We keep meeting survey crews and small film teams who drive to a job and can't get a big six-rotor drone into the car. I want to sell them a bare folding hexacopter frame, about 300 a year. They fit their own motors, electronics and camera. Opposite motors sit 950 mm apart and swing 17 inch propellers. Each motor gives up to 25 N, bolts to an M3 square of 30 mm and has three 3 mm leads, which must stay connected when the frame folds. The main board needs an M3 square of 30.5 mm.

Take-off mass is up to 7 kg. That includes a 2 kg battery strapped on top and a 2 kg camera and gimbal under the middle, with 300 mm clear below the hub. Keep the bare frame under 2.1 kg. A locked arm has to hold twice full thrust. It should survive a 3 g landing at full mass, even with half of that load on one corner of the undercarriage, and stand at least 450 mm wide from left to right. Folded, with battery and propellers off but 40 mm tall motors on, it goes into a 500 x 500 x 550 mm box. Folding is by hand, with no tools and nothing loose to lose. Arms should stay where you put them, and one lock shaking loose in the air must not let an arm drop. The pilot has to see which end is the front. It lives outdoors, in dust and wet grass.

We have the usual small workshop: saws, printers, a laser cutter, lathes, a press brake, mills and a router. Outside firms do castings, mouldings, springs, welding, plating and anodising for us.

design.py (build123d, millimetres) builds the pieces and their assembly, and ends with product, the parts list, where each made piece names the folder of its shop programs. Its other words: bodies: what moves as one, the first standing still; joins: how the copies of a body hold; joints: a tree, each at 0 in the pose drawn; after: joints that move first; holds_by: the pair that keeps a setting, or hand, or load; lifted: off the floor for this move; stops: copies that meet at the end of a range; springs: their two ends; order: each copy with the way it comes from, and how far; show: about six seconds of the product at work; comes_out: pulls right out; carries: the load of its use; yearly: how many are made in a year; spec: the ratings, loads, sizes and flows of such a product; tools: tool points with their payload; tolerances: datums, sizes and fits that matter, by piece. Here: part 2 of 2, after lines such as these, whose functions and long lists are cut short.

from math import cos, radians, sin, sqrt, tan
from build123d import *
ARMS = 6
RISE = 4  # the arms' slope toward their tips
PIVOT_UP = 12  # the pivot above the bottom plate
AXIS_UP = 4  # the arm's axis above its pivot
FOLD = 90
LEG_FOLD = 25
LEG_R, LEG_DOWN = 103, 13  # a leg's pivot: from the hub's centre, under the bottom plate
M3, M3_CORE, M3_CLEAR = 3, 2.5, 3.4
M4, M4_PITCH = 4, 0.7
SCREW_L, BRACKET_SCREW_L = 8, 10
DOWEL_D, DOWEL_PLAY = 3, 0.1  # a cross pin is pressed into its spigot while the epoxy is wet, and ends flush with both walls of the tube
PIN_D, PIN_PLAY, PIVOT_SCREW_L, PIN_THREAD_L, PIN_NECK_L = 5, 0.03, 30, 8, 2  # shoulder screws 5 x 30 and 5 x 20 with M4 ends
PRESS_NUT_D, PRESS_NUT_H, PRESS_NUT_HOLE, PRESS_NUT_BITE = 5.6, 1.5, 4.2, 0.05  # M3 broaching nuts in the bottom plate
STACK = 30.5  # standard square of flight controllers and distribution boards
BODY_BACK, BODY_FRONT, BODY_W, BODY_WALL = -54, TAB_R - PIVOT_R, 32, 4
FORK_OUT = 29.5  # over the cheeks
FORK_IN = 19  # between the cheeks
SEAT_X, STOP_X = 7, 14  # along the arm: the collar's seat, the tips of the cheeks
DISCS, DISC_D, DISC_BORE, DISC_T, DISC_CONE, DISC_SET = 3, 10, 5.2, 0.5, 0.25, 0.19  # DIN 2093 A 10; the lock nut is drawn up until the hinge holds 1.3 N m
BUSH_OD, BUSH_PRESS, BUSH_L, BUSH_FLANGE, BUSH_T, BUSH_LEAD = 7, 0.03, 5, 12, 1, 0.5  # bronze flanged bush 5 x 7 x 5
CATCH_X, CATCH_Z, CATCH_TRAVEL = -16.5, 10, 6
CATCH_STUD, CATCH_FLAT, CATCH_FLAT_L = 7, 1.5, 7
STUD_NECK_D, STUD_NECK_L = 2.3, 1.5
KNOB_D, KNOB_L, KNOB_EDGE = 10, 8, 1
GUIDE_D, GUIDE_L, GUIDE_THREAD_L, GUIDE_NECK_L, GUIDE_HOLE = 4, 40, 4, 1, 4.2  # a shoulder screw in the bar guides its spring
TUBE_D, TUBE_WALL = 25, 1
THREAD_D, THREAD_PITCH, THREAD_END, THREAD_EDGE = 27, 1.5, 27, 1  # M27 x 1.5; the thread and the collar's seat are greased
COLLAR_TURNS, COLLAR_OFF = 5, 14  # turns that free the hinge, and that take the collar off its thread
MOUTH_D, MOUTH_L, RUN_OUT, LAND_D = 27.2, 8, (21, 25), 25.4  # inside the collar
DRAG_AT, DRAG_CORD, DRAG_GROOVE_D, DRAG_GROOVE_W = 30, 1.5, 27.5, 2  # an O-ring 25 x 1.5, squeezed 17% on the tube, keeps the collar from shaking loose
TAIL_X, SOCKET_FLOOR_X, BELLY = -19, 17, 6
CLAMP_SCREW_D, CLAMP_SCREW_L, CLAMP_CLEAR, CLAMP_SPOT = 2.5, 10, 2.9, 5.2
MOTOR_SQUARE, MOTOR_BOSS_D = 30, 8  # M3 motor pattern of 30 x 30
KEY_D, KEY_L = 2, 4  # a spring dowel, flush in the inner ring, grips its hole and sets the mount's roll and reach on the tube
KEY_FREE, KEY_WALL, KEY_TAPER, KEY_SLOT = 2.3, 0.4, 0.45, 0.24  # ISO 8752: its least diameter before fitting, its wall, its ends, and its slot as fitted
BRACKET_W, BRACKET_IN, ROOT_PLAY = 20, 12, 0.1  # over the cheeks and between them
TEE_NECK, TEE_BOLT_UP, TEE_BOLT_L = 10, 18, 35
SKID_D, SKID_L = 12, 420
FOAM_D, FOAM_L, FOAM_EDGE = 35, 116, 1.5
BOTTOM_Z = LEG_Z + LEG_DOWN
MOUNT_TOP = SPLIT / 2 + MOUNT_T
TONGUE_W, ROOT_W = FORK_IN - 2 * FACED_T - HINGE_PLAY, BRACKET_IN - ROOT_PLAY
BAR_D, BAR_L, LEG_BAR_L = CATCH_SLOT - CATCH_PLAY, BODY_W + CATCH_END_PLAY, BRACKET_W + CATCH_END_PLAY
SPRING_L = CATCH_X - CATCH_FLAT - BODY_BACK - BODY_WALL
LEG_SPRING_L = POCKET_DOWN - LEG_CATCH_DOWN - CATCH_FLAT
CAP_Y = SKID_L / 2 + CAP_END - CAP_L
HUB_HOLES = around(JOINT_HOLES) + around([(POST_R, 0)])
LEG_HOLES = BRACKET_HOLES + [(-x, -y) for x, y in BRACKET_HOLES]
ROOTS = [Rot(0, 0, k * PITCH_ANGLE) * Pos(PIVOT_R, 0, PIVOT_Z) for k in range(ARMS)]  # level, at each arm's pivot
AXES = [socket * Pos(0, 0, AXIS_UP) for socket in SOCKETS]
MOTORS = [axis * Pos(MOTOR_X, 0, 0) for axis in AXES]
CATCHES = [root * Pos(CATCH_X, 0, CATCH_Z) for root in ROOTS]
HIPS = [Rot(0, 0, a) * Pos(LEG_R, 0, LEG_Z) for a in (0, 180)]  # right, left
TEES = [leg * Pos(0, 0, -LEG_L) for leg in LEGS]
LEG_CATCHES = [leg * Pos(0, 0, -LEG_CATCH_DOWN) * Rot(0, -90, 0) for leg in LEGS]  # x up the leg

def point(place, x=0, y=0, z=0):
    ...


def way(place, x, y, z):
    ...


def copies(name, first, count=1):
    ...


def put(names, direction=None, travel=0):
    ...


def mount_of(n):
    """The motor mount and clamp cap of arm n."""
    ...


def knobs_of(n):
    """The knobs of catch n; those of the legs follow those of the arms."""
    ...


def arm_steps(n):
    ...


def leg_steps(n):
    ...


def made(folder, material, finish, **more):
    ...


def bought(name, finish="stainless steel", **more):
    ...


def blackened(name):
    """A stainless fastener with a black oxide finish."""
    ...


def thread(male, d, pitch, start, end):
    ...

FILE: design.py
def shoulder_screw(length, grams):
    return bought(f"shoulder screw {PIN_D} x {length}, M{M4}, 12.9, black zinc flake", "blackened steel", material="alloy steel 12.9", grams=grams,
                  threads=[thread(True, M4, M4_PITCH, [0, 0, -length - PIN_NECK_L], [0, 0, -length - PIN_THREAD_L])])


def close_fit(datums, faces):
    """Tolerances of a piece of a hinge: a point on each datum, and on each face that is held to 0.02 from them."""
    return {"general": "ISO 2768-fH", "datums": datums, "features": [{"at": at, "place": 0.02} for at in faces]}


def studs(length):
    return [thread(True, M3, 0.5, [0, 0, end * (length / 2 + STUD_NECK_L)], [0, 0, end * (length / 2 + CATCH_STUD)]) for end in (1, -1)]


UP, DOWN, FRONT, REAR = [0, 0, 1], [0, 0, -1], [0, -1, 0], [0, 1, 0]
EACH_ARM, EACH_LEG = range(1, ARMS + 1), (1, 2)
LEG_OVER = {1: 1, 4: 2}  # the side arms, and the leg that swings in before each of them folds
UNSCREWED = 360 * COLLAR_TURNS
CARBON = "phenolic laminate"
ALLOY, STRONG_ALLOY = "aluminium 6061-T6", "aluminium 7075-T6"
STAINLESS, HARD_STAINLESS = "stainless steel 304", "stainless steel 420"
BLACK, RED = "black anodised", "red anodised"
BUTTON_SCREW = f"ISO7380 M3x{SCREW_L}"
THRUST = 25  # newtons of one rotor at full power; a locked arm must hold twice this, 16 N m
LANDING = 105  # newtons on each leg when 7 kg lands at 3 g, at worst all on one foam sleeve


def each(name, value, numbers=EACH_ARM):
    return {f"{name} {n}": value for n in numbers}


product = {
    "name": "Folding carbon hexacopter frame",
    "yearly": 300,
    "pieces": {
        "Bottom plate": made("bottom_plate", CARBON, "#2b2b2d plastic"),
        "Top plate": made("top_plate", CARBON, "#2b2b2d plastic"),
        "Deck": made("deck", CARBON, "#2b2b2d plastic"),
        "Standoff": made("standoff", ALLOY, RED),
        "Joint body": made("joint_body", ALLOY, BLACK),
        "Arm socket": made("arm_socket", STRONG_ALLOY, BLACK, threads=[thread(True, THREAD_D, THREAD_PITCH, [STOP_X, 0, AXIS_UP], [THREAD_END, 0, AXIS_UP])]),
        "Lock collar": made("lock_collar", ALLOY, "polished aluminium", threads=[thread(False, THREAD_D, THREAD_PITCH, [0, 0, MOUTH_L], [0, 0, RUN_OUT[0]])]),
        "Catch bar": made("catch_bar", HARD_STAINLESS, "stainless steel", threads=[*studs(BAR_L), thread(False, M3, 0.5, [-CATCH_FLAT, 0, 0], [BAR_D / 2, 0, 0])]),
        "Catch knob": made("catch_knob", ALLOY, RED, threads=[thread(False, M3, 0.5, [0, 0, 0], [0, 0, KNOB_L])]),
        "Catch spring": made("catch_spring", STAINLESS, "stainless steel"),
        "Arm tube": made("arm_tube", CARBON, "#3c3c3e plastic"),
        "Black motor mount": made("motor_mount", STRONG_ALLOY, BLACK),
        "Red motor mount": made("motor_mount", STRONG_ALLOY, RED),
        "Black clamp cap": made("clamp_cap", STRONG_ALLOY, BLACK),
        "Red clamp cap": made("clamp_cap", STRONG_ALLOY, RED),
        "Leg bracket": made("leg_bracket", ALLOY, RED),
        "Leg root": made("leg_root", ALLOY, BLACK),
        "Leg catch bar": made("leg_catch_bar", HARD_STAINLESS, "stainless steel", threads=studs(LEG_BAR_L)),
        "Leg catch spring": made("leg_catch_spring", STAINLESS, "stainless steel"),
        "Leg tube": made("leg_tube", CARBON, "#1e1f20 plastic"),
        "Skid tee": made("skid_tee", "PA6-GF30", "black plastic"),
        "Tee sleeve": made("tee_sleeve", STAINLESS, "stainless steel"),
        "Skid tube": made("skid_tube", CARBON, "#3c3c3e plastic"),
        "Foam sleeve": bought(f"ribbed EVA foam skid sleeve {FOAM_D} x {FOAM_L} for {SKID_D} mm tube", "black foam", material="foam", grams=15),
        "End cap": bought(f"push-on end cap for {SKID_D} mm tube", "#f4482c plastic", material="TPE", grams=0.8),
        "Pivot bush": bought(f"flanged bush {PIN_D} x {BUSH_OD} x {BUSH_L}, flange {BUSH_FLANGE}, solid bronze", "bronze", material="phosphor bronze", grams=1.5),
        "Collar ring": bought(f"ORING {TUBE_D}x{DRAG_CORD}", "black rubber", material="rubber EPDM"),
        "Cross pin": bought(f"ISO2338 {DOWEL_D}x{TUBE_D}"),
        "Mount dowel": bought(f"slotted spring pin ISO 8752 {KEY_D} x {KEY_L}, heavy duty, {KEY_FREE} free, stainless", material="stainless spring steel 301", grams=0.06),
        "Catch guide, thread lock": bought(f"precision shoulder screw {GUIDE_D} x {GUIDE_L}, M3 x {GUIDE_THREAD_L}, stainless", material=STAINLESS, grams=4.7,
                                           threads=[thread(True, M3, 0.5, [0, 0, -GUIDE_L - GUIDE_NECK_L], [0, 0, -GUIDE_L - GUIDE_THREAD_L])]),
        "Pivot screw": shoulder_screw(PIVOT_SCREW_L, 7.1),
        "Leg screw": shoulder_screw(BRACKET_W, 5.6),
        "Disc spring": bought(f"disc spring DIN 2093 A, {DISC_D} x {DISC_BORE} x {DISC_T}, 325 N, stainless", material="stainless spring steel 301", grams=0.22, flexible=True),
        "Pivot washer": bought("ISO7089 M4", "brass"),
        "Pivot nut": blackened("ISO10511 M4"),
        "Press nut": bought(f"broaching press nut M3 for laminate, {PRESS_NUT_HOLE} hole, stainless", material=STAINLESS, grams=0.3,
                            threads=[thread(False, M3, 0.5, [0, 0, -PRESS_NUT_H], [0, 0, PRESS_NUT_H])]),
        "Bottom screw, thread lock": blackened(BUTTON_SCREW),
        "Top screw, thread lock": blackened(BUTTON_SCREW),
        "Bracket screw, thread lock": blackened(f"ISO7380 M3x{BRACKET_SCREW_L}"),
        "Deck screw, thread lock": blackened(BUTTON_SCREW),
        "Clamp screw, thread lock": bought(f"ISO7380 M2.5x{CLAMP_SCREW_L}"),
        "Tee washer": bought("ISO7089 M3"),
        "Tee bolt": bought(f"ISO4762 M3x{TEE_BOLT_L}"),
        "Tee nut": bought("ISO10511 M3"),
    },
    "bodies": {
        "hub": ["Bottom plate-1"],
        **{f"arm {n}": [f"Arm socket-{n}", f"Arm tube-{n}", f"Cross pin-{n}", *mount_of(n), f"Mount dowel-{n}",
                        *copies("Pivot bush", 2 * n - 1, 2), *copies("Clamp screw, thread lock", 4 * n - 3, 4)] for n in EACH_ARM},
        **{f"collar {n}": [f"Lock collar-{n}", f"Collar ring-{n}"] for n in EACH_ARM},
        **{f"catch {n}": [f"Catch bar-{n}", f"Catch guide, thread lock-{n}", *knobs_of(n)] for n in EACH_ARM},
        **{f"leg {n}": [f"Leg root-{n}", f"Leg tube-{n}", f"Cross pin-{ARMS + n}", f"Skid tee-{n}", f"Tee sleeve-{n}", f"Tee bolt-{n}", f"Tee nut-{n}", f"Skid tube-{n}",
                        *copies("Tee washer", 2 * n - 1, 2), *copies("Foam sleeve", 2 * n - 1, 2), *copies("End cap", 2 * n - 1, 2)] for n in EACH_LEG},
        **{f"leg catch {n}": [f"Leg catch bar-{n}", *knobs_of(ARMS + n)] for n in EACH_LEG},
    },
    "joins": [
        *[join for n in EACH_ARM for join in (
            [f"Arm tube-{n}", f"Arm socket-{n}", "glue"], [f"Cross pin-{n}", f"Arm socket-{n}", "press"], [f"Cross pin-{n}", f"Arm tube-{n}", "glue"],
            [f"Pivot bush-{2 * n - 1}", f"Arm socket-{n}", "press"], [f"Pivot bush-{2 * n}", f"Arm socket-{n}", "press"],
            [f"Mount dowel-{n}", mount_of(n)[0], "press"], [mount_of(n)[0], f"Arm tube-{n}", "clamp"])],
        # The knobs are screwed onto their studs with thread lock, and can be undone
        *[[knob, f"Catch bar-{n}", "glue"] for n in EACH_ARM for knob in knobs_of(n)],
        *[[knob, f"Leg catch bar-{n}", "glue"] for n in EACH_LEG for knob in knobs_of(ARMS + n)],
        *[[nut, "Bottom plate-1", "press"] for nut in copies("Press nut", 1, len(LEG_HOLES))],
        *[join for n in EACH_LEG for join in (
            [f"Leg tube-{n}", f"Leg root-{n}", "glue"], [f"Cross pin-{ARMS + n}", f"Leg root-{n}", "press"], [f"Cross pin-{ARMS + n}", f"Leg tube-{n}", "glue"],
            [f"Skid tee-{n}", f"Leg tube-{n}", "glue"], [f"Skid tube-{n}", f"Skid tee-{n}", "glue"],
            # Sleeves and caps are stretched over the skid by hand
            *[[name, f"Skid tube-{n}", "press"] for piece in ("Foam sleeve", "End cap") for name in copies(piece, 2 * n - 1, 2)])],
    ],
    "joints": [
        *[{"name": f"leg fold {n}", "type": "hinge", "on": "hub", "moves": f"leg {n}", "at": point(hip), "axis": way(hip, 0, 1, 0), "range": [0, LEG_FOLD],
           "after": {f"leg catch {n}": CATCH_TRAVEL}, "holds_by": [f"Leg catch bar-{n}", f"Leg bracket-{n}"], "lifted": True} for n, hip in zip(EACH_LEG, HIPS)],
        *[{"name": f"leg catch {n}", "type": "slide", "on": f"leg {n}", "moves": f"leg catch {n}", "at": point(catch), "axis": way(catch, -1, 0, 0), "range": [0, CATCH_TRAVEL]}
          for n, catch in zip(EACH_LEG, LEG_CATCHES)],
        *[{"name": f"catch {n}", "type": "slide", "on": "hub", "moves": f"catch {n}", "at": point(catch), "axis": way(catch, -1, 0, 0), "range": [0, CATCH_TRAVEL]}
          for n, catch in zip(EACH_ARM, CATCHES)],
        # "lifted": the arms are folded with the frame standing on its stowed legs, which raise the hub by 37
        *[{"name": f"arm fold {n}", "type": "hinge", "on": "hub", "moves": f"arm {n}", "at": point(root), "axis": way(root, 0, 1, 0), "range": [0, FOLD],
           "after": {f"collar {n}": UNSCREWED, f"catch {n}": CATCH_TRAVEL, **({f"leg catch {LEG_OVER[n]}": CATCH_TRAVEL, f"leg fold {LEG_OVER[n]}": LEG_FOLD} if n in LEG_OVER else {})},
           "holds_by": [f"Pivot bush-{2 * n - 1}", f"Joint body-{n}"], "lifted": True} for n, root in zip(EACH_ARM, ROOTS)],
        *[{"name": f"collar {n}", "type": "screw", "on": f"arm {n}", "moves": f"collar {n}", "at": point(axis, STOP_X), "axis": way(axis, 1, 0, 0),
           "pitch": THREAD_PITCH, "range": [0, 360 * COLLAR_OFF], "comes_out": True, "holds_by": [f"Collar ring-{n}", f"Arm tube-{n}"]} for n, axis in zip(EACH_ARM, AXES)],
    ],
    "stops": [
        *[{"joint": f"arm fold {n}", "at": at, "between": [f"Arm socket-{n}", f"Joint body-{n}"]} for n in EACH_ARM for at in (0, FOLD)],
        *[{"joint": f"catch {n}", "at": at, "between": [f"Catch bar-{n}", f"Joint body-{n}"]} for n in EACH_ARM for at in (0, CATCH_TRAVEL)],
        *[{"joint": f"collar {n}", "at": 0, "between": [f"Lock collar-{n}", f"Joint body-{n}"]} for n in EACH_ARM],
        *[{"joint": f"leg fold {n}", "at": 0, "between": [f"Leg root-{n}", f"Leg screw-{2 * n}"]} for n in EACH_LEG],
        *[{"joint": f"leg fold {n}", "at": LEG_FOLD, "between": [f"Leg root-{n}", f"Leg bracket-{n}"]} for n in EACH_LEG],
        *[{"joint": f"leg catch {n}", "at": at, "between": [f"Leg catch bar-{n}", f"{piece}-{n}"]} for n in EACH_LEG for at, piece in ((0, "Leg bracket"), (CATCH_TRAVEL, "Leg root"))],
    ],
    "springs": [
        *[{"copy": f"Catch spring-{n}", "from": ["hub", point(catch, -CATCH_FLAT - SPRING_L)], "to": [f"catch {n}", point(catch, -CATCH_FLAT)]}
          for n, catch in zip(EACH_ARM, CATCHES)],
        *[{"copy": f"Leg catch spring-{n}", "from": [f"leg {n}", point(catch, -CATCH_FLAT - LEG_SPRING_L)], "to": [f"leg catch {n}", point(catch, -CATCH_FLAT)]}
          for n, catch in zip(EACH_LEG, LEG_CATCHES)],
    ],
    # The frame is sold bare: it has no motors, supply, boards or cables. The buyer's three 3 mm motor leads enter by the lower hole of the
    # joint body's rear wall, where they keep 15 of slack for the fold; they pass under the catch, over the socket's boss (radius 9 at their
    # middle), and above the cross pin into the tube.
    "order": [
        put("Bottom plate-1"), put(copies("Press nut", 1, len(LEG_HOLES)), UP, 10),
        *[step for n in EACH_ARM for step in (*arm_steps(n), put(f"@arm {n}", UP, 50), put(copies("Bottom screw, thread lock", 4 * n - 3, 4), DOWN, 15))],
        put(copies("Standoff", 1, ARMS), UP, 50), put(copies("Bottom screw, thread lock", 4 * ARMS + 1, ARMS), DOWN, 15),
        *[step for n in EACH_LEG for step in (*leg_steps(n), put(f"@gear {n}", DOWN, 30), put(copies("Bracket screw, thread lock", 4 * n - 3, 4), DOWN, 15))],
        {"group": "lid", "steps": [put("Top plate-1"), put(copies("Standoff", ARMS + 1, 4), UP, 15), put(copies("Deck screw, thread lock", 1, 4), DOWN, 15)]},
        put("@lid", UP, 30), put(copies("Top screw, thread lock", 1, len(HUB_HOLES)), UP, 50),
        put("Deck-1", UP, 15), put(copies("Deck screw, thread lock", 5, 4), UP, 15),
    ],
    "show": [
        {"move": {**each("collar", UNSCREWED), **each("leg catch", CATCH_TRAVEL, EACH_LEG)}, "seconds": 0.8},
        {"move": {**each("catch", CATCH_TRAVEL), **each("leg fold", LEG_FOLD, EACH_LEG)}, "seconds": 0.7},
        {"move": {**each("arm fold", FOLD), **each("leg catch", 0, EACH_LEG)}, "seconds": 1.5},
        {"move": {**each("arm fold", 0), **each("leg catch", CATCH_TRAVEL, EACH_LEG)}, "seconds": 1.5},
        {"move": {**each("catch", 0), **each("leg fold", 0, EACH_LEG)}, "seconds": 0.7},
        {"move": {**each("collar", 0), **each("leg catch", 0, EACH_LEG)}, "seconds": 0.8},
    ],
    # The fork's width and that over the tongue's faced bushes set the hinge's friction; the stop faces set the catch's play.
    "tolerances": {
        "Joint body": close_fit([[0, FORK_IN / 2, AXIS_UP], [0, FORK_OUT / 2 - 1, 0], [BODY_BACK + 1, 0, -PIVOT_UP]],
                                [[0, -FORK_IN / 2, AXIS_UP], point(Rot(0, -RISE, 0), STOP_X, FORK_IN / 2 + 1, AXIS_UP)]),
        "Arm socket": close_fit([[SEAT_X, TONGUE_W / 2, AXIS_UP], [0, 0, 0], [SEAT_X, 0, -BELLY]],
                                [[SEAT_X, -TONGUE_W / 2, AXIS_UP], [STOP_X, FORK_IN / 2 + 1, AXIS_UP]]),
        "Leg bracket": close_fit([[0, 0, LEG_DOWN], [0, BRACKET_W / 2 - 1, 0], [0, BRACKET_IN / 2, -PIN_D]], [[0, -BRACKET_IN / 2, -PIN_D]]),
        "Leg root": close_fit([[0, ROOT_W / 2, -PIN_D], [0, ROOT_W / 2 - 1, 0]], [[0, -ROOT_W / 2, -PIN_D]]),
    },
    "tools": [{"on": "Bottom plate-1", "at": [0, 0, round(BOTTOM_Z, 1)], "payload_kg": 2}],
    "carries": [{"on": ["Deck-1"], "newtons": 20}, {"on": ["Bottom plate-1"], "newtons": 20}],  # the flight battery; a camera and its gimbal
    "spec": {
        "grams": 1700,
        "size": [1022, None, 428],
        "use": "multicopter, outdoor",
        "mates": [["Red motor mount-1", f"holes {MOTOR_SQUARE}"], ["Bottom plate-1", f"holes {STACK}"]],
        "loads": [*[{"on": mount_of(n)[0], "newtons": 2 * THRUST, "way": way(MOTORS[n - 1], 0, 0, 1), "at": point(MOTORS[n - 1], z=MOUNT_TOP)} for n in (1, 5)],
                  {"on": "Foam sleeve-1", "newtons": LANDING, "way": UP, "at": point(TEES[0], y=CAP_Y - FOAM_L / 2)}],
    },
}
